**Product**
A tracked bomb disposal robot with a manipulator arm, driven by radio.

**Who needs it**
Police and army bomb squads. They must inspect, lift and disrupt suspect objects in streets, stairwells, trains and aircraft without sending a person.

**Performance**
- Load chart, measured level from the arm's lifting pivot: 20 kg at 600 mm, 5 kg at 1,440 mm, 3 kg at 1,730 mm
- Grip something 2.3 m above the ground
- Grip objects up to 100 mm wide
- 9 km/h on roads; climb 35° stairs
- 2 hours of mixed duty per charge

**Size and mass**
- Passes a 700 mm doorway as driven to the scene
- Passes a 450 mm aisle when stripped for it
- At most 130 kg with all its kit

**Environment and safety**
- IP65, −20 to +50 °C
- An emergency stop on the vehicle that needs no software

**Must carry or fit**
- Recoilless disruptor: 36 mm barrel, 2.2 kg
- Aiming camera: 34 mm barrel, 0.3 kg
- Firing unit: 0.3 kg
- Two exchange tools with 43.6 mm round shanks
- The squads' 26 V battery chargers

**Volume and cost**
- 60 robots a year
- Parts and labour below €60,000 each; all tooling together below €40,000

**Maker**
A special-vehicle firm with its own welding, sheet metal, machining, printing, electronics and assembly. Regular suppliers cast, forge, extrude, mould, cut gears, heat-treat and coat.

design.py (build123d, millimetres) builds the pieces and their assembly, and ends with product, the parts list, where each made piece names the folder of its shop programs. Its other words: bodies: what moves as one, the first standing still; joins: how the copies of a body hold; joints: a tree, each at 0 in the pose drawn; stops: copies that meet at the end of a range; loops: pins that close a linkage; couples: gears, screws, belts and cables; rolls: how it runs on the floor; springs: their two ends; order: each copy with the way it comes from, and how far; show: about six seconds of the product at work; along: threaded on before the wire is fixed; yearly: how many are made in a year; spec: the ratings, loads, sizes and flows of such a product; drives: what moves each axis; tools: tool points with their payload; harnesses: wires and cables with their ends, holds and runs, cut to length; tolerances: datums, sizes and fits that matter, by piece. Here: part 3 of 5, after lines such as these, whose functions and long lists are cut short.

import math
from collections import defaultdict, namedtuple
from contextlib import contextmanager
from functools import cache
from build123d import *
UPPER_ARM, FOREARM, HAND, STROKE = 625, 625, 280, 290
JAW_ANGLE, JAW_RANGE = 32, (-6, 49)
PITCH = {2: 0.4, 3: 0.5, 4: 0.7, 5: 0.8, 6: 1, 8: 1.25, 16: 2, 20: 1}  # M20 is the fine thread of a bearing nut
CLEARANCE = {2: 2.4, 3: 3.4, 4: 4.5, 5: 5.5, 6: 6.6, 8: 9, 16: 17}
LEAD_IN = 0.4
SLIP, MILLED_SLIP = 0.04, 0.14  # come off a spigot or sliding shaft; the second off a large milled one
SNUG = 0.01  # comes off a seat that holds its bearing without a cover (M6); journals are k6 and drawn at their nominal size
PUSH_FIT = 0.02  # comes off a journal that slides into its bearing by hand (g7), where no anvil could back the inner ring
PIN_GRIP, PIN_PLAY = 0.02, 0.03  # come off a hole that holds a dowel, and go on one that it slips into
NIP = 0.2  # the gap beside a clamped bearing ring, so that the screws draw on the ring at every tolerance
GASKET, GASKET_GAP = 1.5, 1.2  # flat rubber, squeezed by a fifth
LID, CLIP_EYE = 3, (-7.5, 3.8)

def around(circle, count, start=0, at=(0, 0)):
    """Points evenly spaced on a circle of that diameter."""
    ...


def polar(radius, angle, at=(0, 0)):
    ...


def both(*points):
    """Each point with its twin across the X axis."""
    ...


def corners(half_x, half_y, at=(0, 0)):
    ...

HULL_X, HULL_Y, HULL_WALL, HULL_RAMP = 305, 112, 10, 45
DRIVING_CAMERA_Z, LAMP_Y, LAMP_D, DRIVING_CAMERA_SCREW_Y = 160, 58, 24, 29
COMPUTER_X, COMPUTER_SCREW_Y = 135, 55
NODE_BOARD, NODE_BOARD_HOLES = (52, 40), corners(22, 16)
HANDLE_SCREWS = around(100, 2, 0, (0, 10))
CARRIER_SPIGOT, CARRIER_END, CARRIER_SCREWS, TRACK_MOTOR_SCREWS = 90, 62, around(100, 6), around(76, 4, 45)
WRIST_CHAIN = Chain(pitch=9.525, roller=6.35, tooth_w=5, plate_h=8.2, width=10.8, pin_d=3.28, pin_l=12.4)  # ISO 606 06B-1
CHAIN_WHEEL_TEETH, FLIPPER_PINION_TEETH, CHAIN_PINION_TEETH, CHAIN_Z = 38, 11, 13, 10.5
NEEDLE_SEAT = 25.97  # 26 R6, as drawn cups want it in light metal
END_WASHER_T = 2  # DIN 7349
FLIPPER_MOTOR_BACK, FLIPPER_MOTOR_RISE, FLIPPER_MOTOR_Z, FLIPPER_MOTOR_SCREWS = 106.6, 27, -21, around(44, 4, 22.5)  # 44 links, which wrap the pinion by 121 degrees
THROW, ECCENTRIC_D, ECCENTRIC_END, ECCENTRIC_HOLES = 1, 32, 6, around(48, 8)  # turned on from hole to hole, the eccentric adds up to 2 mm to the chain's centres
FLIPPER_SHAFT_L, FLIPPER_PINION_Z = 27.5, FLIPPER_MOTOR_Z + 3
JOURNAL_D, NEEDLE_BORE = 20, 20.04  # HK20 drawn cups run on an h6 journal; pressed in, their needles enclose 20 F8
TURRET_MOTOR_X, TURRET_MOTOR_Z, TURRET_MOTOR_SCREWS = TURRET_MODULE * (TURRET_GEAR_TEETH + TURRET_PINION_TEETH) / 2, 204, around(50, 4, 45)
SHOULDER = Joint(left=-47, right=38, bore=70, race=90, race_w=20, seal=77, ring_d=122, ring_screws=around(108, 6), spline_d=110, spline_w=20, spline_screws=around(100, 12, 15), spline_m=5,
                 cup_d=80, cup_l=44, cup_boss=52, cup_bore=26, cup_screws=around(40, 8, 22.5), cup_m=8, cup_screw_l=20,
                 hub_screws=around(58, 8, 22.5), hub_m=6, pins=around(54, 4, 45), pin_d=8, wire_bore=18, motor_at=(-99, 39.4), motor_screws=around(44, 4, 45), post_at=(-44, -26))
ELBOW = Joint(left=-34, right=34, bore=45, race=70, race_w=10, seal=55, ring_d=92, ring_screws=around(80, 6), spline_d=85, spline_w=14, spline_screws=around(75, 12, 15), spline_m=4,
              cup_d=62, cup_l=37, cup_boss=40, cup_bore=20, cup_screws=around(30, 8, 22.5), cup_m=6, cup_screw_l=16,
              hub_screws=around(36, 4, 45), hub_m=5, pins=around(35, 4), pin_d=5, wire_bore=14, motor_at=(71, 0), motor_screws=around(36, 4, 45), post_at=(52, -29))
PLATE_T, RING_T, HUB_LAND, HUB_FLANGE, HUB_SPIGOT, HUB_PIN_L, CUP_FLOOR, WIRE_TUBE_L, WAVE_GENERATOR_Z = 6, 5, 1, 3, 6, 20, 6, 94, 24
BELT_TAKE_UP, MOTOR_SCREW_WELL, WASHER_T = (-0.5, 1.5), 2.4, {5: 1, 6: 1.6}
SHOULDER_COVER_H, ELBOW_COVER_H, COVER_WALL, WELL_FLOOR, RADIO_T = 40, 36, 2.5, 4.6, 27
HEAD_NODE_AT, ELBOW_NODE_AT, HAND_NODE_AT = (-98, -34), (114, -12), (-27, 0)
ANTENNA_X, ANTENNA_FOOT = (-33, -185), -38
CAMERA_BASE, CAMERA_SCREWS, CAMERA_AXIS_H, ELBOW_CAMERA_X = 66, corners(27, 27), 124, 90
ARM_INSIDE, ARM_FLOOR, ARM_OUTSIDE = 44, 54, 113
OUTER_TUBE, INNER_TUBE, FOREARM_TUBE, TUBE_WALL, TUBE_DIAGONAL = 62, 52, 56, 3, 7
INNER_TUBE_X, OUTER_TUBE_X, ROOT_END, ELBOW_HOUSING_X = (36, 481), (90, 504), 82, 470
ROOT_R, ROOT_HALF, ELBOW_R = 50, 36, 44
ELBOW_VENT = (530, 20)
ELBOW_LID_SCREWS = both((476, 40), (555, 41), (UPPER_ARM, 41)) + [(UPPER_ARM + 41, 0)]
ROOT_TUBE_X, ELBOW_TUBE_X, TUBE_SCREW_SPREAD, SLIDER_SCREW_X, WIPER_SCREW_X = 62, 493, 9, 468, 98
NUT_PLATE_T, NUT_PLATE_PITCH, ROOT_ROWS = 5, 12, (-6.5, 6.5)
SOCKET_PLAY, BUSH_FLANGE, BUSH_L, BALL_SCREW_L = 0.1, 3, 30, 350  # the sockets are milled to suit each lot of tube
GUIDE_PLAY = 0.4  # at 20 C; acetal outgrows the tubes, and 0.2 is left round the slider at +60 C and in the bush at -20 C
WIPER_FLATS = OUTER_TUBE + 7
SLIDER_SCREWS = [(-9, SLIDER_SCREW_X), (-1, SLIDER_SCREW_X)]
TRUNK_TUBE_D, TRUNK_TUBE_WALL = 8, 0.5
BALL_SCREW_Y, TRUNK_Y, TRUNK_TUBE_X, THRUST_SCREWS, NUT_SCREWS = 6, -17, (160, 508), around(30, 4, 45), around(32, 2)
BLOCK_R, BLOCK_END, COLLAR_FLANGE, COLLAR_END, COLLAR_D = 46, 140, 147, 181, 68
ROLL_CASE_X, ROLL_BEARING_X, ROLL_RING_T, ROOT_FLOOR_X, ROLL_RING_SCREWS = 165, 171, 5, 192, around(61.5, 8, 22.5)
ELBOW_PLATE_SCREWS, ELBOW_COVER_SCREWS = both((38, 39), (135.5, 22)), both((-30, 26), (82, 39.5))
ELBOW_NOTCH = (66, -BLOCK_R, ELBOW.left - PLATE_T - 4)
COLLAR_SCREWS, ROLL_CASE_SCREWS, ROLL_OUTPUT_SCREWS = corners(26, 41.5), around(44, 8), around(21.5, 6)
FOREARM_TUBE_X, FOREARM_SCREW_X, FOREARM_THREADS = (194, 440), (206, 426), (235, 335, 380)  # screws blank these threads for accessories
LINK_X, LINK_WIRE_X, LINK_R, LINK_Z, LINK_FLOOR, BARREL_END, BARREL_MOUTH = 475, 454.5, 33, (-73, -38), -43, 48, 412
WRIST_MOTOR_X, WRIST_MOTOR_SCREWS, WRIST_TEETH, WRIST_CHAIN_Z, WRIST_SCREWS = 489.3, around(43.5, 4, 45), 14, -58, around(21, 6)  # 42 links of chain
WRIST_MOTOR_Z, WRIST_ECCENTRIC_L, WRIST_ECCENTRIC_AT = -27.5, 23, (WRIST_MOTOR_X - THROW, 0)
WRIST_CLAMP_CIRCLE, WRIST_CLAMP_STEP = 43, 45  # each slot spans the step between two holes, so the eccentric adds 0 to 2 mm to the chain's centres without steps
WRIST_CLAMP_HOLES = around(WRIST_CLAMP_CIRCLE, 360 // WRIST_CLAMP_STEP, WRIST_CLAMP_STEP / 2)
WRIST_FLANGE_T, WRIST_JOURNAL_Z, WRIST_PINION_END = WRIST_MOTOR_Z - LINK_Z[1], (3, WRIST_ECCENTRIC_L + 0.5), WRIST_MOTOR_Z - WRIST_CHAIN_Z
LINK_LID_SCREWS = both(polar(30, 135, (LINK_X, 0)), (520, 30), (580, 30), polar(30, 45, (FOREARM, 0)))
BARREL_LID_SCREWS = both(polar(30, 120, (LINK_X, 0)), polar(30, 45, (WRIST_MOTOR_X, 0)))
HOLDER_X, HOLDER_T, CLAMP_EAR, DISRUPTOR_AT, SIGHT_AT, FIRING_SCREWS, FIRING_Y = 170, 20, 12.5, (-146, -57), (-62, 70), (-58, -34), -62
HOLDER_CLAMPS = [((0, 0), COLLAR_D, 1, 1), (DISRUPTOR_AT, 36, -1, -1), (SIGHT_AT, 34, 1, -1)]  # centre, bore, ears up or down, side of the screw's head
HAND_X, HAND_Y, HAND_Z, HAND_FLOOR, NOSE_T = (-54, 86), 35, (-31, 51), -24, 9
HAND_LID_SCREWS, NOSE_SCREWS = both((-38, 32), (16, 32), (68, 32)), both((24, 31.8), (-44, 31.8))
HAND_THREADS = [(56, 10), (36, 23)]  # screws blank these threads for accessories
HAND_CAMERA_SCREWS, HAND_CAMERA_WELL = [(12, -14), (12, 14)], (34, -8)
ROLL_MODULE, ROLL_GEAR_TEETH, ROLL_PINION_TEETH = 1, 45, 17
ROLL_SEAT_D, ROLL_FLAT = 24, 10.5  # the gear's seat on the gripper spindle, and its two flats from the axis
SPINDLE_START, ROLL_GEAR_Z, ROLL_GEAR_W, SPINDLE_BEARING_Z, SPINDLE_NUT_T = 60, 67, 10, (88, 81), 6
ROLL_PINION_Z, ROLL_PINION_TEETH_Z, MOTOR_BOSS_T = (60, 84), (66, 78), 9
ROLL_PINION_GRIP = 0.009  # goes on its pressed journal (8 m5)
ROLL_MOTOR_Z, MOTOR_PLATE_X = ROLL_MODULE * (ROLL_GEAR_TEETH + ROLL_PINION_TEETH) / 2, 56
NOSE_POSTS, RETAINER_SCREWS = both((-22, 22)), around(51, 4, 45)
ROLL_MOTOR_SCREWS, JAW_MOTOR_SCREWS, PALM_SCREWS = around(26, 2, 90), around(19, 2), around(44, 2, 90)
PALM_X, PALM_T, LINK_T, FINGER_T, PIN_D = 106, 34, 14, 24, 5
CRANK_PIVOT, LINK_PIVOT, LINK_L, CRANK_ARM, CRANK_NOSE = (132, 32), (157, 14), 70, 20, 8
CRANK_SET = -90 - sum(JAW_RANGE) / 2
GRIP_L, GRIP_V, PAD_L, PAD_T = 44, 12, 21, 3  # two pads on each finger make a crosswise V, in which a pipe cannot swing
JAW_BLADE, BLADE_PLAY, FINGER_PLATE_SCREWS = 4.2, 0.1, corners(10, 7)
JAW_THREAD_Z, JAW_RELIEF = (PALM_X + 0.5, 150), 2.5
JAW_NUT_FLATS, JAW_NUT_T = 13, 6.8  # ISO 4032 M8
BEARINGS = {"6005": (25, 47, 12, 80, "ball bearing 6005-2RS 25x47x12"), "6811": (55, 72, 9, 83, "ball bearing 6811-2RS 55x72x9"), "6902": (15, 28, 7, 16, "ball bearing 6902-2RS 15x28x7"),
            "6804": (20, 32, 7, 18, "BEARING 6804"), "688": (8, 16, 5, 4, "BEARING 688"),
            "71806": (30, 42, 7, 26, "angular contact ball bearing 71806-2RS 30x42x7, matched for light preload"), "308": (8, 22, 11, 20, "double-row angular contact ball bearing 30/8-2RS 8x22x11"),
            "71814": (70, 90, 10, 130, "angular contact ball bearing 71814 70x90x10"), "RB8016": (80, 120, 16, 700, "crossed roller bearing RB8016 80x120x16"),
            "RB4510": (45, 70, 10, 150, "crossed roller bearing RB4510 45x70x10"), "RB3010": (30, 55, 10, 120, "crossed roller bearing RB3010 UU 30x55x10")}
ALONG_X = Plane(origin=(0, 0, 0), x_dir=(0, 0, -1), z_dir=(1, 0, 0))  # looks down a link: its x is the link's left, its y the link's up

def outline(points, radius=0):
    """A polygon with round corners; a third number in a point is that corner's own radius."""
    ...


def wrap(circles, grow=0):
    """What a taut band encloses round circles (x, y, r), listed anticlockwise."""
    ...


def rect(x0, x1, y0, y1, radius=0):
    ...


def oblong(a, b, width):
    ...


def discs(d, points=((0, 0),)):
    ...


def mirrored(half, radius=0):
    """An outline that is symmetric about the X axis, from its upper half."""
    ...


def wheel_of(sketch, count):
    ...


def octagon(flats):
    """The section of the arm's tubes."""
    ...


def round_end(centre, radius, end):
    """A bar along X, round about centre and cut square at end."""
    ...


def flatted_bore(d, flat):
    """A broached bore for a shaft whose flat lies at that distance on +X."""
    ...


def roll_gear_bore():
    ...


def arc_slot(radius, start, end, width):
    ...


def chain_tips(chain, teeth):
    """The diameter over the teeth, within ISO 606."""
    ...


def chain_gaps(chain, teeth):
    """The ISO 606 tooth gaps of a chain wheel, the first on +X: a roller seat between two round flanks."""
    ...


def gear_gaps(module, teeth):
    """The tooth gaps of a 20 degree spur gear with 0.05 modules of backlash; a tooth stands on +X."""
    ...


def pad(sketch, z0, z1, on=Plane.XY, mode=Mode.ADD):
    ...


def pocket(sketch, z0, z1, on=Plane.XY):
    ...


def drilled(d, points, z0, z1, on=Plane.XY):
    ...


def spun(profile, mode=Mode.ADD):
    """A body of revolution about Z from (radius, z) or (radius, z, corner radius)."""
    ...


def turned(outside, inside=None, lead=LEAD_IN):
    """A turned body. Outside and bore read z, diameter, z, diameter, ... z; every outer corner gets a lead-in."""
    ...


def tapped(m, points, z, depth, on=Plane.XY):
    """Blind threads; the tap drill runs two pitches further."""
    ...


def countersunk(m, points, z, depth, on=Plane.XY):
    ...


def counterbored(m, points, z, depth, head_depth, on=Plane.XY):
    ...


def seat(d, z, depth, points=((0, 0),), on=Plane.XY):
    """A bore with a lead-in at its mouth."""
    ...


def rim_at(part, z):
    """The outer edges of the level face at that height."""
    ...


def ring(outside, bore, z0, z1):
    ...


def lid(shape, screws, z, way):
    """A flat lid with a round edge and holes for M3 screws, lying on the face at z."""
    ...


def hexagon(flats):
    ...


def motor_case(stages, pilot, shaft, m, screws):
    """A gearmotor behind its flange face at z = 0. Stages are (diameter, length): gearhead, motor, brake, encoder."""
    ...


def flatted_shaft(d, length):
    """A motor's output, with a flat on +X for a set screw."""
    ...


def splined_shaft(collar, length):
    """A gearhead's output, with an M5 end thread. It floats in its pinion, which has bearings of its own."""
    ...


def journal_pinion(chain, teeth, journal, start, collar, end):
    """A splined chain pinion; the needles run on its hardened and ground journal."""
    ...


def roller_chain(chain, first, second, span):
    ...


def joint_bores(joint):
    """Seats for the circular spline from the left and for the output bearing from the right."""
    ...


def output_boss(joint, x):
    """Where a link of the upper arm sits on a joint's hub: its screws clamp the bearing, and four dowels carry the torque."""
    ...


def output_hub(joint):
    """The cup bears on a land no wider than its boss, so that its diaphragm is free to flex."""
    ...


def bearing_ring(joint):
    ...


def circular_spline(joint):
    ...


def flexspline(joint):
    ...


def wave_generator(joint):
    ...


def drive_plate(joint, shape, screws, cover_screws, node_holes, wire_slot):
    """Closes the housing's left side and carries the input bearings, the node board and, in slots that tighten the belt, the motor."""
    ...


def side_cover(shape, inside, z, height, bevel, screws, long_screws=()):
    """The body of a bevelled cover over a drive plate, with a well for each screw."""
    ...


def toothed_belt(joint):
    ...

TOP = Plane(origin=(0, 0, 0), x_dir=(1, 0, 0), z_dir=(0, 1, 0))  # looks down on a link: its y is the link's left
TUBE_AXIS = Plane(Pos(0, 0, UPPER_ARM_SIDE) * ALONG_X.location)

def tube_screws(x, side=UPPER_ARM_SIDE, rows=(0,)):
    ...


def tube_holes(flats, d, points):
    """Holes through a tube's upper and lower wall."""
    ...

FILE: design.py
@cache
def make_guide_bush():
    """Carries the inner tube at the outer tube's mouth."""
    with BuildPart() as part:
        pad(octagon(OUTER_TUBE), -BUSH_FLANGE, 0)
        pad(octagon(OUTER_TUBE - 2 * TUBE_WALL - SLIP), 0, BUSH_L)
        pocket(octagon(INNER_TUBE + GUIDE_PLAY), -BUSH_FLANGE, BUSH_L)
    return part.part


@cache
def make_wiper_lip():
    """Presses on the inner tube all round; the telescope breathes through the vent in the elbow housing."""
    with BuildPart() as part:
        pad(octagon(OUTER_TUBE - 0.5) - octagon(INNER_TUBE - 0.6 - GUIDE_PLAY), 0, GASKET)
    return part.part


@cache
def make_wiper():
    """The cap that holds guide bush and lip on the outer tube's mouth."""
    mouth = OUTER_TUBE_X[0]
    with BuildPart() as part:
        pad(octagon(WIPER_FLATS), mouth - 7, mouth + 15)
        pocket(octagon(OUTER_TUBE + 0.3), mouth - BUSH_FLANGE - GASKET_GAP, mouth + 15)
        pocket(octagon(INNER_TUBE + 2), mouth - 7, mouth)
        tube_holes(WIPER_FLATS, CLEARANCE[3], [(0, WIPER_SCREW_X)])
    return part.part


@cache
def make_slider():
    """Caps the inner tube, glides in the outer one and carries the ball nut."""
    end, screw = INNER_TUBE_X[1], Plane(origin=(0, BALL_SCREW_Y, 0))
    plug = INNER_TUBE - 2 * TUBE_WALL - SLIP
    with BuildPart() as part:
        pad(octagon(plug), end - 25, end)
        pad(octagon(OUTER_TUBE - 2 * TUBE_WALL - GUIDE_PLAY), end, end + 19)
        pocket(wheel_of(rect(-6.5, 6.5, 20.8, 40, 3.5), 2), end, end + 19)  # the nut plates pass here
        pocket(oblong((0, TRUNK_Y), (0, 2 * TRUNK_Y), TRUNK_TUBE_D + 0.5), end - 25, end + 19)
        drilled(22.2, [(0, 0)], end - 25, end + 19, screw)
        tapped(4, NUT_SCREWS, end - 25, 14, screw)
        for side in (-1, 1):
            tapped(3, SLIDER_SCREWS, side * plug / 2, -side * 10, Plane.YZ)
    return part.part


@cache
def make_ball_nut():
    with BuildPart() as part:
        pad(discs(22), 0, 27)
        pad(discs(40) & rect(-20, 20, -12, 12), -8, 0)
        drilled(12.1, [(0, 0)], -8, 27)
        drilled(CLEARANCE[4], NUT_SCREWS, -8, 0)
    return part.part


@cache
def make_ball_screw():
    """z = 0 is the shoulder against the thrust bearing."""
    with BuildPart() as part:
        turned([-BALL_SCREW_L, 12, 0, 8, 20])
        drilled(5, [(0, 0)], -BALL_SCREW_L, 13 - BALL_SCREW_L)
        drilled(3.02, [(0, 16)], -4, 4, Plane.YZ)
    return part.part


@cache
def make_thrust_plate():
    """It floats sideways in its socket by the guides' play, so that they and not the ball screw take the side load."""
    screw = Plane(origin=(0, BALL_SCREW_Y, 0))
    with BuildPart() as part:
        pad(octagon(OUTER_TUBE - GUIDE_PLAY), 0, 4)
        drilled(17, [(0, 0)], 0, 4, screw)
        drilled(TRUNK_TUBE_D + 0.1, [(0, TRUNK_Y)], 0, 4)
        countersunk(3, THRUST_SCREWS, 0, 4, screw)
    return part.part


@cache
def make_trunk_tube():
    """Leads the wires through the slider to their rolling loop."""
    return ring(TRUNK_TUBE_D, TRUNK_TUBE_D - 2 * TRUNK_TUBE_WALL, *TRUNK_TUBE_X)


@cache
def make_thrust_housing():
    with BuildPart() as part:
        turned([0, 36, 34], [0, 22, 11, 20, 34])
        drilled(CLEARANCE[3], THRUST_SCREWS, 0, 34)
        drilled(6.5, [(0, 16), (0, 25)], -18, 18, Plane.YZ)  # punch and key reach the coupling through these
    return part.part


@cache
def make_coupling():
    with BuildPart() as part:
        turned([11, 12, 12.5, 18, 30], [11, 8, 30])
        drilled(3 - PIN_GRIP, [(0, 16)], -9, 9, Plane.YZ)  # a cross pin carries the ball screw's pull and torque
        drilled(4, [(0, 25)], 0, 9, Plane.YZ)
    return part.part


@cache
def make_telescope_motor():
    return motor_case([(42, 18), (45, 27), (40, 17)], 20, 8, 3, THRUST_SCREWS)


@cache
def make_telescope_motor_output():
    return flatted_shaft(8, 13)


@cache
def make_elbow_housing():
    socket = OUTER_TUBE_X[1] + 4
    with BuildPart() as part:
        pad(round_end(UPPER_ARM, ELBOW_R, ELBOW_HOUSING_X), ARM_INSIDE, ARM_OUTSIDE)
        pad(discs(2 * ELBOW_R - 2, [(UPPER_ARM, 0)]), ELBOW.right + RING_T + 1, ARM_INSIDE)
        pocket(wrap([(UPPER_ARM, 0, ELBOW_R - 6), (socket + 14, 29, 9), (socket + 14, -29, 9)]), ARM_FLOOR, ARM_OUTSIDE)
        output_boss(ELBOW, UPPER_ARM)
        pocket(octagon(OUTER_TUBE + SOCKET_PLAY), ELBOW_HOUSING_X, socket, TUBE_AXIS)
        pocket(wrap([(0, BALL_SCREW_Y, 23), (0, TRUNK_Y, 9)]), socket, socket + 5, TUBE_AXIS)
        drilled(8, [ELBOW_VENT], ARM_INSIDE, ARM_FLOOR)
        for side in (-1, 1):
            countersunk(5, tube_screws(ELBOW_TUBE_X), side * ELBOW_R, -side * 14, TOP)
        tapped(3, ELBOW_LID_SCREWS, ARM_OUTSIDE, -7)
    return part.part


@cache
def make_elbow_lid():
    return lid(round_end(UPPER_ARM, ELBOW_R, ELBOW_HOUSING_X), ELBOW_LID_SCREWS, ARM_OUTSIDE, 1)


# ================================================================ Elbow and forearm
def block_shape(grow=0):
    return wrap([(0, 0, BLOCK_R), (BLOCK_END - 9, 9 - BLOCK_R, 9), (BLOCK_END - 9, BLOCK_R - 9, 9)], grow)


@cache
def make_elbow_block():
    camera = Plane(TOP.location * Pos(ELBOW_CAMERA_X, 0))
    with BuildPart() as part:
        pad(round_end(0, BLOCK_R, BLOCK_END), ELBOW.left, ELBOW.right)
        joint_bores(ELBOW)
        pocket(rect(46, BLOCK_END - 9, 8 - BLOCK_R, BLOCK_R - 8, 8.5), ELBOW.left, ELBOW.right - 4)
        drilled(57, [(0, 0)], BLOCK_END - 12, BLOCK_END, ALONG_X)
        tapped(4, COLLAR_SCREWS, BLOCK_END, -10, ALONG_X)
        drilled(4, CAMERA_SCREWS, BLOCK_R - 8, BLOCK_R, camera)
        drilled(18, [(14, 0)], BLOCK_R - 8, BLOCK_R, camera)
        tapped(4, ELBOW_PLATE_SCREWS, ELBOW.left, 8)
    return part.part


@cache
def make_elbow_hub():
    return output_hub(ELBOW)


@cache
def make_elbow_ring():
    return bearing_ring(ELBOW)


@cache
def make_elbow_spline():
    return circular_spline(ELBOW)


@cache
def make_elbow_flexspline():
    return flexspline(ELBOW)


@cache
def make_elbow_wave_generator():
    return wave_generator(ELBOW)


@cache
def make_elbow_plate():
    holes = [(ELBOW_NODE_AT[0] + y, ELBOW_NODE_AT[1] + x) for x, y in NODE_BOARD_HOLES]
    return drive_plate(ELBOW, block_shape(), ELBOW_PLATE_SCREWS, ELBOW_COVER_SCREWS, holes, ((100, 27), (121, 27)))


@cache
def make_elbow_belt():
    return toothed_belt(ELBOW)


@cache
def make_elbow_motor():
    return motor_case([(43, 16), (45, 26), (40, 20)], 22, 8, 4, ELBOW.motor_screws)


@cache
def make_elbow_motor_output():
    return flatted_shaft(8, 20)


@cache
def make_elbow_cover():
    z = ELBOW.left - PLATE_T
    with BuildPart() as part:
        add(side_cover(block_shape(), block_shape(-COVER_WALL), z, ELBOW_COVER_H, 7, ELBOW_COVER_SCREWS))
        pocket(oblong((ELBOW_NOTCH[0], -z - 5), (ELBOW_NOTCH[0], -ELBOW_NOTCH[2]), 6), -BLOCK_R, 4 - BLOCK_R, TOP)  # the accessory lead leaves here
        pocket(oblong((78, 8), (90, 8), 10) + discs(11, [(8, 14)]), z - ELBOW_COVER_H, z - ELBOW_COVER_H + 1)  # knock-outs for accessory sockets
    return part.part


@cache
def make_roll_collar():
    with BuildPart() as part:
        pad(rect(-ELBOW.right, -ELBOW.left, -BLOCK_R, BLOCK_R, 4), BLOCK_END, COLLAR_FLANGE)
        pad(discs(COLLAR_D - SLIP), COLLAR_FLANGE, COLLAR_END)
        seat(62, BLOCK_END, ROLL_CASE_X - BLOCK_END)
        seat(55, COLLAR_END, ROLL_BEARING_X - COLLAR_END)
        drilled(52, [(0, 0)], ROLL_BEARING_X - 1, ROLL_BEARING_X)
        drilled(35, [(0, 0)], BLOCK_END, COLLAR_END)
        drilled(CLEARANCE[4], COLLAR_SCREWS, BLOCK_END, COLLAR_FLANGE)
        countersunk(3, ROLL_CASE_SCREWS, ROLL_BEARING_X - 1, -5)
        tapped(3, ROLL_RING_SCREWS, COLLAR_END, -8)
    return part.part


@cache
def make_roll_ring():
    """Clamps the split outer ring of the crossed roller bearing that carries the forearm. It is of steel, and stays clear of the collar."""
    with BuildPart() as part:
        turned([0, 54.5, NIP, COLLAR_D - 0.5, ROLL_RING_T], [0, 46, ROLL_RING_T])
        drilled(CLEARANCE[3], ROLL_RING_SCREWS, 0, ROLL_RING_T)
    return part.part


@cache
def make_roll_actuator():
    with BuildPart() as part:
        turned([-52, 56, -25, 62 - SLIP, 0], [-52, 13, -12, 34.1, 0])
        drilled(3, ROLL_CASE_SCREWS, -9, 0)
    return part.part


@cache
def make_roll_actuator_output():
    with BuildPart() as part:
        turned([-12, 34, ROLL_BEARING_X - ROLL_CASE_X, 30 - SLIP, 9], [-12, 13, 9])
        drilled(4, ROLL_OUTPUT_SCREWS, -2, 9)
    return part.part


@cache
def make_forearm_root():
    start, flange, tube = ROLL_CASE_X + 9 + NIP, COLLAR_END + ROLL_RING_T + 2.5, FOREARM_TUBE_X[0]
    plug = FOREARM_TUBE - 2 * TUBE_WALL - SOCKET_PLAY
    with BuildPart() as part:
        turned([start, 30 - SLIP, COLLAR_END, 40, flange, COLLAR_D, tube], lead=0)
        chamfer(rim_at(part, tube), 1)
        chamfer(rim_at(part, start), LEAD_IN)
        pad(octagon(plug), tube, tube + 24)
        drilled(13, [(0, 0)], start, tube)
        drilled(32, [(0, 0)], ROOT_FLOOR_X, tube + 24)
        drilled(CLEARANCE[4], ROLL_OUTPUT_SCREWS, start, tube)
        tube_holes(plug, 4, around(2 * TUBE_SCREW_SPREAD, 2, 0, (0, FOREARM_SCREW_X[0])))
    return part.part


@cache
def make_forearm_tube():
    with BuildPart() as part:
        pad(octagon(FOREARM_TUBE) - octagon(FOREARM_TUBE - 2 * TUBE_WALL), *FOREARM_TUBE_X)
        tube_holes(FOREARM_TUBE, CLEARANCE[4], around(2 * TUBE_SCREW_SPREAD, 2, 0, (0, FOREARM_SCREW_X[0])))
        tube_holes(FOREARM_TUBE, CLEARANCE[5], around(NUT_PLATE_PITCH, 2, 90, (0, FOREARM_SCREW_X[1])))
        drilled(3, [(0, x) for x in FOREARM_THREADS], -FOREARM_TUBE / 2, 0, Plane.XZ)
    return part.part


def link_shape(grow=0):
    return oblong((LINK_X, 0), (FOREARM, 0), 2 * (LINK_R + grow))


def barrel_shape(grow=0):
    return oblong((LINK_X, 0), (WRIST_MOTOR_X, 0), 2 * (LINK_R + grow))


@cache
def make_wrist_link():
    """The motor barrel across the forearm's end, and the side housing that carries the hand."""
    wrist, boss = [(FOREARM, 0)], HAND_Z[0] - 1
    with BuildPart() as part:
        pad(link_shape(), *LINK_Z)
        pad(barrel_shape(), LINK_Z[1], BARREL_END)
        pad(octagon(2 * LINK_R - 2), BARREL_MOUTH, LINK_X - LINK_R, ALONG_X)
        pad(rect(LINK_X - LINK_R, LINK_X, 1 - LINK_R, LINK_R - 1), 1 - LINK_R, LINK_R - 1)
        pad(discs(2 * LINK_R - 4, wrist), LINK_Z[1], boss)
        pocket(link_shape(-6), LINK_Z[0], boss - 16)
        pocket(oblong((LINK_X, 0), (FOREARM - 54, 0), 2 * LINK_R - 12), LINK_Z[0], LINK_FLOOR)
        pocket(barrel_shape(-6), LINK_Z[1], BARREL_END)
        pocket(octagon(FOREARM_TUBE + 0.2), BARREL_MOUTH, FOREARM_TUBE_X[1], ALONG_X)
        drilled(30, [(0, 0)], BARREL_MOUTH, LINK_X - 20, ALONG_X)
        drilled(11, [(LINK_WIRE_X, 0)], LINK_FLOOR, LINK_Z[1])
        seat(ECCENTRIC_D, LINK_FLOOR, LINK_Z[1] - LINK_FLOOR, [WRIST_ECCENTRIC_AT])
        pocket(Pos(WRIST_ECCENTRIC_AT) * wheel_of(arc_slot(WRIST_CLAMP_CIRCLE / 2, WRIST_CLAMP_STEP / 2, 1.5 * WRIST_CLAMP_STEP, CLEARANCE[6]), 4), LINK_FLOOR, LINK_Z[1])
        drilled(39, wrist, boss - 16, boss)
        seat(42 - SNUG, boss, -7, wrist)
        seat(42 - SNUG, boss - 16, 7, wrist)
        tapped(3, LINK_LID_SCREWS, LINK_Z[0], 7)
        tapped(3, BARREL_LID_SCREWS, BARREL_END, -7)
        for side in (-1, 1):
            countersunk(5, tube_screws(FOREARM_SCREW_X[1], 0), side * (LINK_R - 1), -side * 5, TOP)
    return part.part


@cache
def make_link_lid():
    return lid(link_shape(), LINK_LID_SCREWS, LINK_Z[0], -1)


@cache
def make_barrel_lid():
    return lid(barrel_shape(), BARREL_LID_SCREWS, BARREL_END, 1)


@cache
def make_wrist_motor():
    return motor_case([(50, 30), (45, 26), (40, 18)], 26, 15, 4, WRIST_MOTOR_SCREWS)


@cache
def make_wrist_motor_output():
    return splined_shaft(15, WRIST_PINION_END - 3)


@cache
def make_wrist_eccentric():
    """Takes up the wrist chain. It carries the motor, whose flange is z = 0, and the pinion in two needle bearings."""
    floor, axis = WRIST_MOTOR_Z - LINK_FLOOR, [(-THROW, 0)]
    with BuildPart() as part:
        pad(discs(53), 0, WRIST_FLANGE_T)
        pad(discs(ECCENTRIC_D - SLIP), WRIST_FLANGE_T, floor + 5)
        pad(discs(29.4, axis), floor + 5, WRIST_ECCENTRIC_L)
        seat(NEEDLE_SEAT, WRIST_ECCENTRIC_L, -WRIST_ECCENTRIC_L, axis)
        drilled(6, WRIST_CLAMP_HOLES, 0, WRIST_FLANGE_T)
        countersunk(4, [(x - THROW, y) for x, y in WRIST_MOTOR_SCREWS], WRIST_FLANGE_T, -WRIST_FLANGE_T)
    return part.part


@cache
def make_chain_pinion(journal=JOURNAL_D):
    return journal_pinion(WRIST_CHAIN, CHAIN_PINION_TEETH, journal, *WRIST_JOURNAL_Z, WRIST_PINION_END)


@cache
def make_wrist_shaft():
    """Hollow, with its chain wheel cut on it. Its bearings stand back to back, 26 mm between their pressure centres; its end is faced to preload them."""
    with BuildPart() as part:
        turned([0, chain_tips(WRIST_CHAIN, WRIST_TEETH), WRIST_CHAIN.tooth_w, 33.5, 10, 30, 29], [0, 11, 29])
        pocket(chain_gaps(WRIST_CHAIN, WRIST_TEETH), 0, WRIST_CHAIN.tooth_w)
        tapped(4, WRIST_SCREWS, 29, -9)
    return part.part


@cache
def make_wrist_chain():
    return roller_chain(WRIST_CHAIN, WRIST_TEETH, CHAIN_PINION_TEETH, FOREARM - WRIST_MOTOR_X)


# ================================================================ Disruptor: z runs back from the holder's front face
def clamp_screw_y(centre, bore, ears):
    return centre[1] + ears * (bore / 2 + 14)


@cache
def make_tool_holder():
    web = outline([(-10, 30), (-48, 66), (-70, 50), (-44, 10, 14), (-58, -26, 14), (DISRUPTOR_AT[0], -38), (DISRUPTOR_AT[0], FIRING_Y), (-22, FIRING_Y, 4), (-10, -30)])
    for (x, y), bore, ears, _ in HOLDER_CLAMPS:
        web += discs(bore + 16, [(x, y)]) + rect(x - CLAMP_EAR, x + CLAMP_EAR, *sorted((y, y + ears * (bore / 2 + 21))))
    face = web.face()
    hollow = [v for v in face.vertices() if sum(face.is_inside((*p, 0)) for p in around(1, 24, 1, (v.X, v.Y))) > 13]
    with BuildPart() as part:
        pad(Sketch([face.fillet_2d(3.5, hollow)]), 0, HOLDER_T)
        for (x, y), bore, ears, head in HOLDER_CLAMPS:
            screw = [(clamp_screw_y((x, y), bore, ears), HOLDER_T / 2)]
            drilled(bore, [(x, y)], 0, HOLDER_T)
            pocket(rect(x - 2.2, x + 2.2, *sorted((y, y + ears * (bore / 2 + 22)))), 0, HOLDER_T)
            drilled(CLEARANCE[5], screw, x, x + head * CLAMP_EAR, Plane.YZ)
            drilled(5, screw, x, x - head * CLAMP_EAR, Plane.YZ)
        tapped(5, [(x, HOLDER_T / 2) for x in FIRING_SCREWS], -FIRING_Y, -12, Plane.XZ)
    return part.part


@cache
def make_disruptor():
    with BuildPart() as part:
        spun([(0, -120), (10, -120), (10, -178), (14, -178), (14, -95), (18, -90), (18, 48), (25, 56), (25, 84), (29, 88), (29, 256), (26, 258), (26, 264), (29, 266), (29, 274), (26, 276),
              (26, 282), (29, 284), (29, 294), (20, 294), (20, 284), (9, 284), (9, 322), (0, 322)])
    return part.part


@cache
def make_sight():
    with BuildPart() as part:
        spun([(0, -96), (13, -96), (13, -102), (17, -102), (17, 26), (23, 36), (23, 98), (0, 98)])
        pad(discs(18, [(0, 62)]), -33, 0, Plane.XZ)
        pad(discs(18, [(0, 62)]), -31, 0, Plane.YZ)
    return part.part


@cache
def make_firing_unit():
    with BuildPart() as part:
        pad(rect(-72, -20, FIRING_Y - 30, FIRING_Y, 7), -60, 80)
        counterbored(5, [(x, HOLDER_T / 2) for x in FIRING_SCREWS], 30 - FIRING_Y, -30, 20, Plane.XZ)
    return part.part


# ================================================================ Hand; the nose and what it carries are drawn along z
def hand_shape():
    return mirrored([(HAND_X[0], HAND_Y, 14), (HAND_X[1], HAND_Y)])


@cache
def make_hand_housing():
    with BuildPart() as part:
        pad(hand_shape(), *HAND_Z)
        pad(discs(34), HAND_Z[0] - 1, HAND_Z[0])
        pocket(mirrored([(HAND_X[0] + 5, HAND_Y - 6, 8.5), (HAND_X[1], HAND_Y - 6)]), HAND_FLOOR, HAND_Z[1])
        seat(30 + SLIP, HAND_Z[0] - 1, 3)
        drilled(11, [(0, 0)], HAND_Z[0], HAND_FLOOR)
        drilled(CLEARANCE[4], WRIST_SCREWS, HAND_Z[0], HAND_FLOOR)
        drilled(3, [(HAND_NODE_AT[0] + y, x) for x, y in NODE_BOARD_HOLES] + HAND_THREADS, HAND_Z[0], HAND_FLOOR)
        tapped(3, HAND_LID_SCREWS, HAND_Z[1], -7)
        tapped(3, NOSE_SCREWS, HAND_X[1], -9, ALONG_X)
        drilled(4, HAND_CAMERA_SCREWS, HAND_Y - 6, HAND_Y, TOP)
        drilled(15, [HAND_CAMERA_WELL], HAND_Y - 6, HAND_Y, TOP)
    return part.part


@cache
def make_hand_lid():
    return lid(hand_shape(), HAND_LID_SCREWS, HAND_Z[1], 1)


@cache
def make_hand_camera():
    """A wedge that looks along the fingers; it stands on z = 0."""
    with BuildPart() as part:
        pad(outline([(5, 0), (100, 0), (100, 38, 2), (62, 38, 6), (19, 16, 3), (19, 4), (5, 4)]), -22, 22, Plane.XZ)
        pad(discs(30, [(0, 20)]), 100, 104, Plane.YZ)
        drilled(21, [(0, 20)], 100, 104, Plane.YZ)
        drilled(4, corners(17, 12, (0, 20)), 99, 100, Plane.YZ)
        drilled(CLEARANCE[4], HAND_CAMERA_SCREWS, 0, 4)
        pocket(rect(-23, 23, -1, 39) - rect(-21.5, 21.5, -1, 37.5), 91, 91.8, Plane.YZ)  # the seam of its front
        drilled(4, corners(10, 17, (77, 0)), 37.2, 38)
    return part.part


@cache
def make_hand_nose():
    back, front = HAND_X[1], HAND_X[1] + NOSE_T
    with BuildPart() as part:
        pad(rect(-HAND_Z[1] - LID, -HAND_Z[0], -HAND_Y, HAND_Y, 3), back, front)
        pad(rect(-43, -HAND_FLOOR - 0.1, 6.1 - HAND_Y, HAND_Y - 6.1, 5), back - 7, back)
        pad(discs(9, NOSE_POSTS), MOTOR_PLATE_X + 3, back - 7)
        seat(42, front, -14)
        drilled(38, [(0, 0)], back - 7, front)
        seat(16 - SNUG, back - 7, 5, [(-ROLL_MOTOR_Z, 0)])
        drilled(13, [(-ROLL_MOTOR_Z, 0)], back - 7, back - 1)
        drilled(CLEARANCE[3], NOSE_SCREWS, back, front)
        tapped(3, RETAINER_SCREWS, front, -8)
        tapped(3, NOSE_POSTS, MOTOR_PLATE_X + 3, 9)
    return part.part


@cache
def make_nose_ring():
    """Clamps the outer rings of the spindle's bearings."""
    with BuildPart() as part:
        turned([0, 41.5, NIP, 60, 4], [0, 38, 4])
        countersunk(3, RETAINER_SCREWS, 4, -4)
    return part.part


@cache
def make_gripper_spindle():
    """A nut on its tail clamps the gear and the inner rings against its shoulder, which preloads the two bearings back to back."""
    relief, journal = ROLL_GEAR_Z + 2.5, SPINDLE_BEARING_Z[1] + 0.5
    with BuildPart() as part:
        turned([SPINDLE_START, 20, ROLL_GEAR_Z, 18.5, relief, ROLL_SEAT_D - SLIP / 2, journal, 30, 95, 34, 100, 56, PALM_X], [SPINDLE_START, 14, 95, 22, PALM_X])
        pocket(wheel_of(rect(ROLL_FLAT, 14, -8, 8), 2), relief, journal)  # these flats carry the torque
        drilled(5, PALM_SCREWS, 100, PALM_X)
        for x, y in RETAINER_SCREWS:  # the nose ring's screws pass here
            pocket(oblong((x, y), (1.3 * x, 1.3 * y), 7.5), 100, PALM_X)
    return part.part


@cache
def make_spindle_nut():
    with BuildPart() as part:
        turned([0, 32, SPINDLE_NUT_T], [0, 20, SPINDLE_NUT_T])
        pocket(wheel_of(rect(14, 17, -2, 2), 4), 0, SPINDLE_NUT_T)
    return part.part


@cache
def make_roll_gear():
    end = SPINDLE_BEARING_Z[1]
    with BuildPart() as part:
        turned([ROLL_GEAR_Z, ROLL_MODULE * (ROLL_GEAR_TEETH + 2), ROLL_GEAR_Z + ROLL_GEAR_W, 34, end], [ROLL_GEAR_Z, 20, end])
        pocket(roll_gear_bore(), ROLL_GEAR_Z, end)
        pocket(gear_gaps(ROLL_MODULE, ROLL_GEAR_TEETH), ROLL_GEAR_Z, ROLL_GEAR_Z + ROLL_GEAR_W)
    return part.part


@cache
def make_roll_pinion():
    """Runs between ball bearings in the motor plate and the nose, so that no tooth force reaches the gearhead."""
    (start, end), (back, front) = ROLL_PINION_Z, ROLL_PINION_TEETH_Z
    with BuildPart() as part:
        turned([start, 8 + ROLL_PINION_GRIP, start + 5, 10, back, ROLL_MODULE * (ROLL_PINION_TEETH + 2), front, 10, end - 5 - NIP, 8 - PUSH_FIT / 2, end], [start, 4.2, end], 0.3)
        pocket(flatted_bore(6, 2.5), start, end)
        pocket(gear_gaps(ROLL_MODULE, ROLL_PINION_TEETH), back, front)
    return part.part

@cache
def make_hand_motor_plate():
    roll = Plane(origin=(-ROLL_MOTOR_Z, 0, 0))
    with BuildPart() as part:
        pad(rect(-48, 16, -27, 27, 6), 0, 3)
        pad(wrap([(0, 0, 11), (0, 13, 4.5)]) + wrap([(0, 0, 11), (0, -13, 4.5)]), 3, MOTOR_BOSS_T, roll)
        drilled(11, [(0, 0)], 0, 3)
        drilled(14, [(0, 0)], 0, MOTOR_BOSS_T, roll)
        seat(16 - SNUG, MOTOR_BOSS_T, -5, on=roll)
        countersunk(3, JAW_MOTOR_SCREWS, 3, -3)
        countersunk(3, ROLL_MOTOR_SCREWS, MOTOR_BOSS_T, -MOTOR_BOSS_T, roll)
        drilled(CLEARANCE[3], NOSE_POSTS, 0, 3)
    return part.part


@cache
def make_roll_motor():
    return motor_case([(32, 32), (30, 14), (32, 14), (28, 8)], 14, 6, 3, ROLL_MOTOR_SCREWS)


@cache
def make_roll_motor_output():
    return flatted_shaft(6, 22)


@cache
def make_jaw_motor():
    return motor_case([(26, 20), (29, 20), (27, 8)], 11, 6, 3, JAW_MOTOR_SCREWS)


@cache
def make_jaw_motor_output():
    """Its blade drives the jaw screw's slot."""
    with BuildPart() as part:
        turned([-12, 6, 17])
        pocket(wheel_of(rect(-4, 4, JAW_BLADE / 2 - BLADE_PLAY / 2, 4), 2), 7, 17)
    return part.part


@cache
def make_jaw_screw():
    """Its M8 thread locks itself in the yoke. A nut on the same thread clamps the bearing against its collar, and takes the thrust of opening."""
    start, end = JAW_THREAD_Z
    with BuildPart() as part:
        turned([64, 11, 92, 12, 95, 8, start - JAW_RELIEF, 6.2, start, 8, end])
        pocket(rect(-7, 7, -JAW_BLADE / 2, JAW_BLADE / 2), 64, 74)
    return part.part


@cache
def make_jaw_nut():
    with BuildPart() as part:
        spun([(4, 0), (JAW_NUT_FLATS / 2, 0), (7.6, 0.9), (7.6, JAW_NUT_T - 0.9), (JAW_NUT_FLATS / 2, JAW_NUT_T), (4, JAW_NUT_T)])
        pocket(discs(16) - hexagon(JAW_NUT_FLATS), 0, JAW_NUT_T)
    return part.part


def crank_nose(angle):
    """The middle of the upper crank's nose when the links stand at that angle."""
    return polar(CRANK_ARM, angle + CRANK_SET, CRANK_PIVOT)


@cache
def make_jaw_yoke():
    with BuildPart() as part:
        pad(rect(-7.5, 7.5, -15, 15, 2.5), -LINK_T / 2, LINK_T / 2)
        for side in (-1, 1):
            pocket(oblong((0, side * 11), (0, side * 20), CRANK_NOSE + 0.1), -LINK_T / 2, LINK_T / 2)
        drilled(8, [(0, 0)], -7.5, 7.5, ALONG_X)
    return part.part


@cache
def make_palm():
    half = PALM_T / 2
    with BuildPart() as part:
        pad(mirrored([(PALM_X, 29, 2), (126, 41, 8), (140, 40, 8), (165, 19, 8)]), -half, half)
        chamfer(rim_at(part, half) + rim_at(part, -half), 1.5)
        pocket(rect(PALM_X + 6.5, 170, -45, 45), -LINK_T / 2 - 0.05, LINK_T / 2 + 0.05)
        drilled(17, [(0, 0)], PALM_X, PALM_X + JAW_NUT_T + 0.7, ALONG_X)  # the jaw screw's nut turns here
        drilled(CLEARANCE[5], PALM_SCREWS, PALM_X, PALM_X + 6.5, ALONG_X)
        drilled(PIN_D - PIN_GRIP, both(CRANK_PIVOT, LINK_PIVOT), -half, half)
    return part.part


@cache
def make_finger_crank():
    nose = polar(CRANK_ARM, CRANK_SET)
    shape = (wrap([(0, 0, 6), (LINK_L, 0, 5)]) + wrap([(0, 0, 4.5), (*nose, 1.2)]) + discs(CRANK_NOSE, [nose])).face()
    hollow = [v for v in shape.vertices() if sum(shape.is_inside((*p, 0)) for p in around(0.2, 24, 1, (v.X, v.Y))) > 13]
    with BuildPart() as part:
        pad(Sketch([shape.fillet_2d(2.2, hollow)]), -LINK_T / 2, LINK_T / 2)
        drilled(PIN_D + PIN_PLAY, [(0, 0), (LINK_L, 0)], -LINK_T / 2, LINK_T / 2)
    return part.part


@cache
def make_finger_link():
    with BuildPart() as part:
        pad(oblong((0, 0), (LINK_L, 0), 10), -LINK_T / 2, LINK_T / 2)
        pocket(oblong((14, 0), (38, 0), 6.5), 0, -5, Plane.XZ)
        drilled(PIN_D + PIN_PLAY, [(0, 0), (LINK_L, 0)], -LINK_T / 2, LINK_T / 2)
    return part.part


SHUT_CRANK, SHUT_LINK = polar(LINK_L, JAW_RANGE[0], CRANK_PIVOT), polar(LINK_L, JAW_RANGE[0], LINK_PIVOT)
V_SLOPE = math.tan(math.radians(GRIP_V))
V_APEX = (HAND - GRIP_L / 2, polar(PAD_L + 1, GRIP_V)[1] + polar(PAD_T, GRIP_V)[0])
FINGER_BACK = (HAND, 12), (232, 24)
FINGER_PLATE_SEAT = Plane(origin=(Vector(FINGER_BACK[0]) + Vector(FINGER_BACK[1])) / 2, x_dir=Vector(FINGER_BACK[0]) - Vector(FINGER_BACK[1]), z_dir=(Vector(FINGER_BACK[1]) - Vector(FINGER_BACK[0])).cross(Vector(0, 0, 1)))


@cache
def make_finger():
    """Drawn where it stands when the jaws are shut."""
    half = FINGER_T / 2
    with BuildPart() as part:
        pad(outline([(190, 24, 5), (222, 0.8, 4), (V_APEX[0] - (V_APEX[1] - 0.8) / V_SLOPE, 0.8), (*V_APEX, 2.2), (HAND, V_APEX[1] - V_SLOPE * GRIP_L / 2), (*FINGER_BACK[0], 3), (*FINGER_BACK[1], 20), (200, 34, 6)]), -half, half)
        tapped(2, FINGER_PLATE_SCREWS, 0, -5, FINGER_PLATE_SEAT)
        pocket(rect(185, 235, -half + 4.95, half - 4.95, 3.5), 0, -40, Plane.XZ)
        drilled(PIN_D - PIN_GRIP, [SHUT_CRANK, SHUT_LINK], -half, half)
    return part.part


@cache
def make_finger_pad():
    with BuildPart() as part:
        pad(rect(-PAD_L / 2, PAD_L / 2, -FINGER_T / 2, FINGER_T / 2, 2), 0, PAD_T)
    return part.part


@cache
def make_finger_plate():
    """The magazine's tools slide on over this."""
    with BuildPart() as part:
        pad(rect(-14, 14, -10.5, 10.5, 2), 0, 1)
        drilled(CLEARANCE[2], FINGER_PLATE_SCREWS, 0, 1)
    return part.part


# ================================================================ The list of pieces
AL, AL_HARD, AL_PROFILE, AL_SHEET = "aluminium 6061-T6", "aluminium 7075-T6", "aluminium 6063-T6", "aluminium 5052-H32"
STEEL, STAINLESS, ACETAL = "alloy steel 42CrMo4", "stainless steel 303", "acetal (POM)"
BLUE, NICKEL, NICKEL_PAINT = "#1c4aa8 paint", "#b3a79b nickel", "#b3a79b paint"
BRONZE, BLACK, GREY = (f"{colour} anodised aluminium" for colour in ("#857a66", "#1b1b1e", "#55585c"))

MADE = {
    (AL, BLUE): ["Hull", "Deck", "Pedestal"],
    (AL, BLACK): ["Turret neck", "Shoulder housing", "Tool holder", "Wheel cap", "Battery dock", "Port cover"],
    (AL, NICKEL): ["Battery front", "Battery rear", "Turret flange", "Shoulder ring", "Shoulder plate", "Arm root", "Root lid", "Guard strip", "Elbow housing", "Elbow lid", "Elbow block", "Elbow ring",
                   "Elbow plate", "Roll collar", "Forearm root", "Wrist link", "Link lid", "Barrel lid", "Hand housing", "Hand lid", "Hand nose", "Nose ring"],
    (AL, BRONZE): ["Idler disc", "Sprocket", "Wheel adapter", "Clutch ring"],
    (AL, "aluminium"): ["Large pulley", "Small pulley", "Thrust plate", "Thrust housing", "Hand motor plate", "Board tray", "Distance tube"],
    (AL_HARD, BRONZE): ["Hub carrier", "Eccentric", "Wrist eccentric", "Chain wheel", "Idler sleeve", "Flipper hub", "Flipper arm", "Plunger", "Flipper frame"],
    (AL_HARD, NICKEL): ["Shoulder hub", "Elbow hub", "Gripper spindle"],
    (AL_HARD, GREY): ["Palm", "Finger crank", "Finger link", "Finger"],
    (AL_PROFILE, NICKEL): ["Battery sleeve", "Inner tube", "Outer tube", "Forearm tube"],
    (AL_SHEET, GREY): ["Lacing bar", "Hatch", "Spring cover", "Magazine bracket", "Clutch plate"],
    (AL_SHEET, NICKEL): ["Battery catch"],
    (AL_SHEET, BLACK): ["Finger plate"],
    (STEEL, NICKEL): ["Drive shaft", "Roll ring"],
    ("case-hardening steel 16MnCr5", "blackened steel"): ["Flipper pinion", "Chain pinion"],
    (STEEL, "blackened steel"): ["Turret gear", "Turret pinion", "Input shaft", "Wrist shaft", "Roll gear", "Roll pinion", "Coupling"],
    (STAINLESS, "stainless steel"): ["Idler axle", "Jaw screw"],
    (STAINLESS, "blackened steel"): ["Pivot pin"],
    ("stainless steel 304", "stainless steel"): ["Wire tube", "Trunk tube", "Nut plate"],
    ("phenolic laminate", "#4a3526 plastic"): ["Clutch lining"],
    ("phosphor bronze", "bronze"): ["Jaw yoke"],
    (ACETAL, "black plastic"): ["Upper rail", "Lower rail", "Slider", "Guide bush", "Magazine"],
    ("PA12", NICKEL_PAINT): ["Shoulder cover", "Elbow cover"],
    ("PA12", "black plastic"): ["Wiper", "Accessory rail", "Chain guard"],
    ("rubber NR", "black rubber"): ["Track"],
    ("rubber NBR", "black rubber"): ["Deck gasket", "Camera gasket", "Finger pad", "Wiper lip"],
    ("foam", "black rubber"): ["Battery seal", "Hatch gasket"],
    ("FR4", "green plastic"): ["Power board", "Drive board", "Node board"],
}
PIECES = {name: {"folder": name.lower().replace(" ", "_"), "material": material, "finish": finish} for (material, finish), names in MADE.items() for name in names}


def threads(m, points, z0, z1, male=False, on=Plane.XY):
    return [{"male": male, "d": m, "pitch": PITCH[m], "from": list(on.from_local_coords((x, y, z0))), "to": list(on.from_local_coords((x, y, z1)))} for x, y in points]


def buy(name, sold_as, grams=None, finish="steel", material="steel", **more):
    PIECES[name] = {"bought": sold_as, "finish": finish, "material": material, **({"grams": grams} if grams else {}), **more}


def buy_motor(name, sold_as, grams, holes, output_holes=()):
    buy(name, sold_as, grams, "#2c2e33 paint", threads=holes)
    buy(f"{name} output", sold_as, threads=list(output_holes))


MIDDLE = [(0, 0)]
SERVO = "with brake, slip clutch, multi-turn absolute encoder on its output and CAN drive"
PIECES["Jaw screw"]["threads"] = threads(8, MIDDLE, *JAW_THREAD_Z, True)
PIECES["Gripper spindle"]["threads"] = threads(20, MIDDLE, SPINDLE_START, ROLL_GEAR_Z, True)
PIECES["Jaw yoke"]["threads"] = threads(8, MIDDLE, -7.5, 7.5, on=ALONG_X)
buy_motor("Track motor", "flat DC planetary gear motor 24 V 300 W 40:1 with two windings and their switch, spring brake and encoder", 3000, threads(5, TRACK_MOTOR_SCREWS, 0, -12), threads(8, MIDDLE, -18, -30))
buy_motor("Flipper motor", "DC planetary gear motor 24 V 150 W 320:1, 60 mm gearhead for 44 Nm and 70 Nm peak, with splined output, spring brake and incremental encoder", 1900, threads(4, FLIPPER_MOTOR_SCREWS, 0, -10), threads(5, MIDDLE, FLIPPER_SHAFT_L, FLIPPER_SHAFT_L - 13))
buy_motor("Turret motor", f"planetary servo gear motor 24 V 90 W 156:1, square flange, splined output, {SERVO}", 880, threads(4, TURRET_MOTOR_SCREWS, 0, -8))
buy_motor("Shoulder motor", f"flat servo gear motor 24 V 150 W 3.7:1 {SERVO}", 850, threads(4, SHOULDER.motor_screws, 0, -10))
buy_motor("Telescope motor", "flat servo gear motor 24 V 70 W 8:1 with brake, absolute encoder and CAN drive", 380, threads(3, THRUST_SCREWS, 0, -10))
buy_motor("Elbow motor", f"flat servo gear motor 24 V 90 W 3.2:1 {SERVO}", 400, threads(4, ELBOW.motor_screws, 0, -10))
buy_motor("Roll actuator", "hollow-shaft strain wave servo actuator 24 V 40 W, size 17, 100:1, without output bearing, with brake, absolute encoder and CAN drive", 620,
          threads(3, ROLL_CASE_SCREWS, 0, -9), threads(4, ROLL_OUTPUT_SCREWS, 9, -2))
buy_motor("Wrist motor", f"strain wave servo gear motor 24 V 40 W 750:1, splined output, {SERVO}", 480, threads(4, WRIST_MOTOR_SCREWS, 0, -10), threads(5, MIDDLE, WRIST_PINION_END - 3, WRIST_PINION_END - 16))
buy_motor("Roll motor", "planetary servo gear motor 24 V 20 W 190:1 with spring brake 0.05 Nm, encoder and CAN drive", 280, threads(3, ROLL_MOTOR_SCREWS, 0, -10))
buy_motor("Jaw motor", "planetary servo gear motor 24 V 20 W 53:1 with encoder and CAN drive", 160, threads(3, JAW_MOTOR_SCREWS, 0, -10))
for side, joint, sold_as, grams in (("Shoulder", SHOULDER, "strain wave reducer set, size 32, 160:1, wave generator with Oldham hub", 890), ("Elbow", ELBOW, "strain wave reducer set, size 25, 160:1, wave generator with Oldham hub", 420)):
    for member, share in (("spline", 0.55), ("flexspline", 0.15), ("wave generator", 0.3)):
        buy(f"{side} {member}", sold_as, round(share * grams))
buy("Ball screw", "ball screw 12x4 with flanged nut", 310, threads=threads(5, MIDDLE, -BALL_SCREW_L, 13 - BALL_SCREW_L))
buy("Ball nut", "ball screw 12x4 with flanged nut", 100)
buy("Flipper chain", "roller chain 08B-1, 44 links", 385, "blackened steel")
buy("Wrist chain", "roller chain 06B-1, 42 links", 160, "blackened steel")
buy("Shoulder belt", "toothed belt HTD 350-5M-9", 13, "black rubber", "rubber")
buy("Elbow belt", "toothed belt HTD 280-5M-9", 10, "black rubber", "rubber")
buy("Die spring", "die spring ISO 10243 red 20 x 10, free length 64, 72 N/mm", 65, "#b3201b paint", "spring steel")
buy("Clutch spring", "disc spring for slip clutches 125 x 101 x 2.5, free height 5.5", 84, "blackened steel", "spring steel")
buy("Outer needle bearing", "drawn cup needle bearing HK2014-RS 20x26x14", 15)
buy("Inner needle bearing", "drawn cup needle bearing HK2010 20x26x10", 12)
buy("Spindle nut", "bearing lock nut KM4 M20x1 DIN 981", 19, threads=threads(20, MIDDLE, 0, SPINDLE_NUT_T))
PIECES["Nut M8"] = {"bought": "ISO4032 M8", "finish": "stainless steel"}
buy("Angle ring", "magnetic code ring 116 x 132 of an absolute off-axis encoder", 35, "blackened steel")
buy("Angle sensor", "absolute magnetic read head M8, 5 V, PWM output, IP67", 12, "stainless steel", threads=threads(8, MIDDLE, 0, HULL_WALL, True))
buy("Track cord", "endless aramid cord winding, 58 wide, 1,554 long", 110, "#c8b560 plastic", "aramid fabric")
buy("Gap pad", "thermal gap pad 15 x 24 x 2.5, 3 W/mK", 3, "#7f9fc0 rubber", "silicone")
buy("Vent", "membrane vent M8 IP67", 3, "black plastic", "PA6", threads=threads(8, MIDDLE, 0, -7, True))
buy("Battery stud", "flat head shoulder stud M4, head 16", 5, "stainless steel", "stainless steel", threads=threads(4, MIDDLE, 0, -4.4, True))
buy("Battery handle", "bow handle 100 mm, M5", 40, BLACK, "aluminium", threads=threads(5, [(x, 0) for x, _ in HANDLE_SCREWS], 0, 11))
PIECES["O-ring"] = {"bought": "ORING 126x2", "finish": "black rubber"}
buy("Cable clip", "nylon P-clip 6.4 mm", None, "black plastic", "PA6")
buy("Cable bush", "nylon cable bush 11 mm", None, "black plastic", "PA6")
buy("Grommet", "split edge grommet for a 3 mm lead", None, "black rubber", "rubber")
buy("Tyre", "pneumatic wheel 11 x 4.00-4 with tractor tread", 1450, "#2b2927 rubber", "rubber")
buy("Rim", "pneumatic wheel 11 x 4.00-4 with tractor tread", 420, "#6b6257 paint", "aluminium")
buy("Computer", "vehicle computer 12 V 15 W with tilt sensor, CAN and video switch", 480, GREY, "aluminium", threads=threads(5, both((0, COMPUTER_SCREW_Y)), 0, 10))
buy("Driving camera", "driving camera with two LED lamps 12 V 8 W IP67", 190, BLACK, "aluminium", threads=threads(4, around(2 * DRIVING_CAMERA_SCREW_Y, 2), 0, -11))
buy("Cell pack", "lithium-ion battery pack 26 V 40 Ah with protection board, 80 A fuse and thermistor", 6700, "#27407a plastic", "plastic")
buy("Battery socket", "blind-mate battery connector 2 x 100 A, floating contacts", 60, "black plastic", "plastic", threads=threads(4, around(56, 2), 0, -8))
buy("Stop button", "emergency stop button 16 mm, normally closed, 30 V 3 A", 24, "#b3201b plastic", "plastic", threads=[{"male": True, "d": 16, "pitch": 1, "from": [0, 0, 0], "to": [0, 0, -28]}])
buy("Main switch", "latching push button switch 16 mm, flush, 36 V 5 A IP67", 14, "stainless steel", threads=PIECES["Stop button"]["threads"])
buy("Ring nut", "ring nut M16x1", 2, "black plastic", "plastic", threads=[{"male": False, "d": 16, "pitch": 1, "from": [0, 0, 0], "to": [0, 0, 4]}])
buy("Guide knob", "knurled thumb screw M6x10, head 20", 40, "#c9b290 paint", "brass", threads=threads(6, MIDDLE, 0, -10, True))
buy("Charge tool", "water charge holder, magazine tool", 450, "#d3d8c4 plastic", "plastic", prop=True)
buy("Breaker tool", "window breaker, magazine tool", 900, "#26262a paint", "aluminium", prop=True)
buy("Slip ring", "capsule slip ring, 16 x 3 A", 40, "black plastic", "plastic")
buy("Slip ring rotor", "capsule slip ring, 16 x 3 A", 15, "black plastic", "plastic")
buy("Radio", "data and video radio 12 V 10 W", 650, "#948479 paint", "aluminium", threads=threads(8, [(x, 13) for x in ANTENNA_X], ANTENNA_FOOT, ANTENNA_FOOT - 12, on=TOP))
buy("Data antenna", "whip antenna 330 mm, M8 foot", 70, "#8c8c88 plastic", "plastic", threads=threads(8, MIDDLE, 0, -8, True))
buy("Video antenna", "rod antenna 335 mm, M8 foot", 80, "black plastic", "plastic", threads=threads(8, MIDDLE, 0, -8, True))
for member, grams in (("base", 220), ("yoke", 160), ("head", 240)):
    buy(f"Camera {member}", "pan-tilt zoom camera 12 V 10 W with servo motors and LED ring", grams, "#c4bab0 paint", "aluminium")
buy("Hand camera", "gripper camera with LED lamps 12 V 3 W IP67", 150, NICKEL, "aluminium")
buy("Disruptor", "recoilless water disruptor, electrically fired", 2200, "#4f4d45 paint", "aluminium")
buy("Sight", "aiming camera with laser 12 V 2 W", 320, "#26262a paint", "aluminium")
buy("Firing unit", "certified firing unit with its own supply", 300, BLACK, "aluminium")


# ================================================================ Assembly, step by step
PLACES, BODIES, JOINS, JOINTS, COUPLES, DRIVES, SPRINGS, STOPS, LOOPS = defaultdict(list), defaultdict(list, hull=[]), [], [], [], [], [], [], []
TIES = {}
HEADING = Rot(0, 0, -90)  # the robot stands facing +y
BENCHES = [[]]  # the order of assembly, and above it the groups that are being built aside


def point(frame, x=0, y=0, z=0):
    return [round(v, 3) for v in (HEADING * frame * Pos(x, y, z)).position]


def way(frame, x=0, y=0, z=0):
    return [round(v, 6) for v in (HEADING * frame * Pos(x, y, z)).position - (HEADING * frame).position]


def put(piece, body, places, come=(0, 0, 1), travel=80):
    """One step: copies of a piece arrive along their own axis. Gives their names."""
    several = isinstance(places, list)
    places = places if several else [places]
    names = [f"{piece}-{len(PLACES[piece]) + k + 1}" for k in range(len(places))]
    PLACES[piece] += [HEADING * place for place in places]
    BODIES[body] += names
    moves = {"path": [way(places[0], *move) for move in come]} if isinstance(come, list) else {"in_place": come} if isinstance(come, str) else {"from": way(places[0], *come), "travel": travel}
    BENCHES[-1].append({"put": list(names), **(moves if BENCHES[-1] else {})})
    return names if several else names[0]


def also(piece, body, place):
    """The other part of the bought unit that has just been put."""
    name = put(piece, body, place)
    BENCHES[-1].pop()
    BENCHES[-1][-1]["put"].append(name)
    return name


@contextmanager
def group(name, comes_from=None, travel=150, **moves):
    BENCHES.append([])
    yield
    steps = BENCHES.pop()
    BENCHES[-1] += [{"group": name, "steps": steps}, {"put": [f"@{name}"], **(moves or {"from": comes_from, "travel": travel})}]


def screws(kind, m, length, body, frame, points, z, side=1, come=(0, 0, 1), strong=False):
    """Screws whose heads bear at z and look to that side: stainless, or of class 12.9 where their grip carries a joint's torque."""
    size = f"M{m}x{length}" + " 12.9" * strong
    name = f"{kind} screw {size}"
    PIECES[name] = {"bought": {"Cap": "ISO4762", "Sunk": "ISO10642", "Button": "ISO7380", "Set": "ISO4026"}[kind] + f" {size}", "finish": "blackened steel" if strong else "stainless steel"}
    return put(name, body, [frame * Pos(x, y, z) * Rot(90 - 90 * side, 0, 0) for x, y in points], come, length + 40)


def on(frame, plane):
    return frame * plane.location


def bearing(code, inner_body, outer_body, frame, z, side=1):
    grams, sold_as = BEARINGS[code][3:]
    buy(f"Bearing {code} inner", sold_as, round(0.4 * grams))
    buy(f"Bearing {code} outer", sold_as, round(0.6 * grams))
    return put(f"Bearing {code} inner", inner_body, frame * Pos(0, 0, z), (0, 0, side)), also(f"Bearing {code} outer", outer_body, frame * Pos(0, 0, z))


def seated(bearings, shaft, housing):
    for inner, outer in bearings:
        JOINS.extend([[inner, shaft, "press"], [outer, housing, "press"]])


def housed(bearings, housing):
    """Bearings into which the journal slides."""
    JOINS.extend([outer, housing, "press"] for _, outer in bearings)


def seal(size, body, frame, z, housing, side=1):
    name = "Seal {}x{}x{}".format(*size)
    buy(name, "radial lip seal {}x{}x{} NBR".format(*size), round(size[1] / 6), "black rubber", "rubber NBR")
    JOINS.append([put(name, body, frame * Pos(0, 0, z), (0, 0, side)), housing, "press"])


def circlip(shaft, body, frame, z, side=1):
    buy(f"Circlip {shaft}", f"circlip DIN 471 {shaft}", None, "blackened steel", "spring steel", flexible=True)
    put(f"Circlip {shaft}", body, frame * Pos(0, 0, z), (0, 0, side))


def end_screw(body, frame, z, depth=80, length=12):
    """A wide washer and a screw on a shaft's end. Gives the washer."""
    buy("Wide washer M5", "heavy washer DIN 7349 M5", None, "stainless steel")
    washer = put("Wide washer M5", body, frame * Pos(0, 0, z), travel=depth)
    screws("Button", 5, length, body, frame, MIDDLE, z + END_WASHER_T, come=[(0, 0, depth)])
    return washer


def hub_screws(joint, body, frame):
    """They draw a link onto a joint's bearing."""
    m = joint.hub_m
    PIECES[f"Washer M{m}"] = {"bought": f"ISO7089 M{m}", "finish": "blackened steel"}
    put(f"Washer M{m}", body, [frame * Pos(x, y, ARM_FLOOR) for x, y in joint.hub_screws])
    screws("Cap", m, 25, body, frame, joint.hub_screws, ARM_FLOOR + WASHER_T[m], strong=True)


def motor(name, body, output_body, place, come=(0, 0, -1), travel=130):
    return [put(name, body, place, come, travel), also(f"{name} output", output_body, place)]


def spacers(height, body, frame, points):
    buy(f"Spacer {height}", f"hexagon spacer M3x{height}, male and female", height // 6, "brass", "brass", threads=threads(3, MIDDLE, 0, -5, True) + threads(3, MIDDLE, height, height - 5.2))
    return put(f"Spacer {height}", body, [frame * Pos(x, y) for x, y in points])
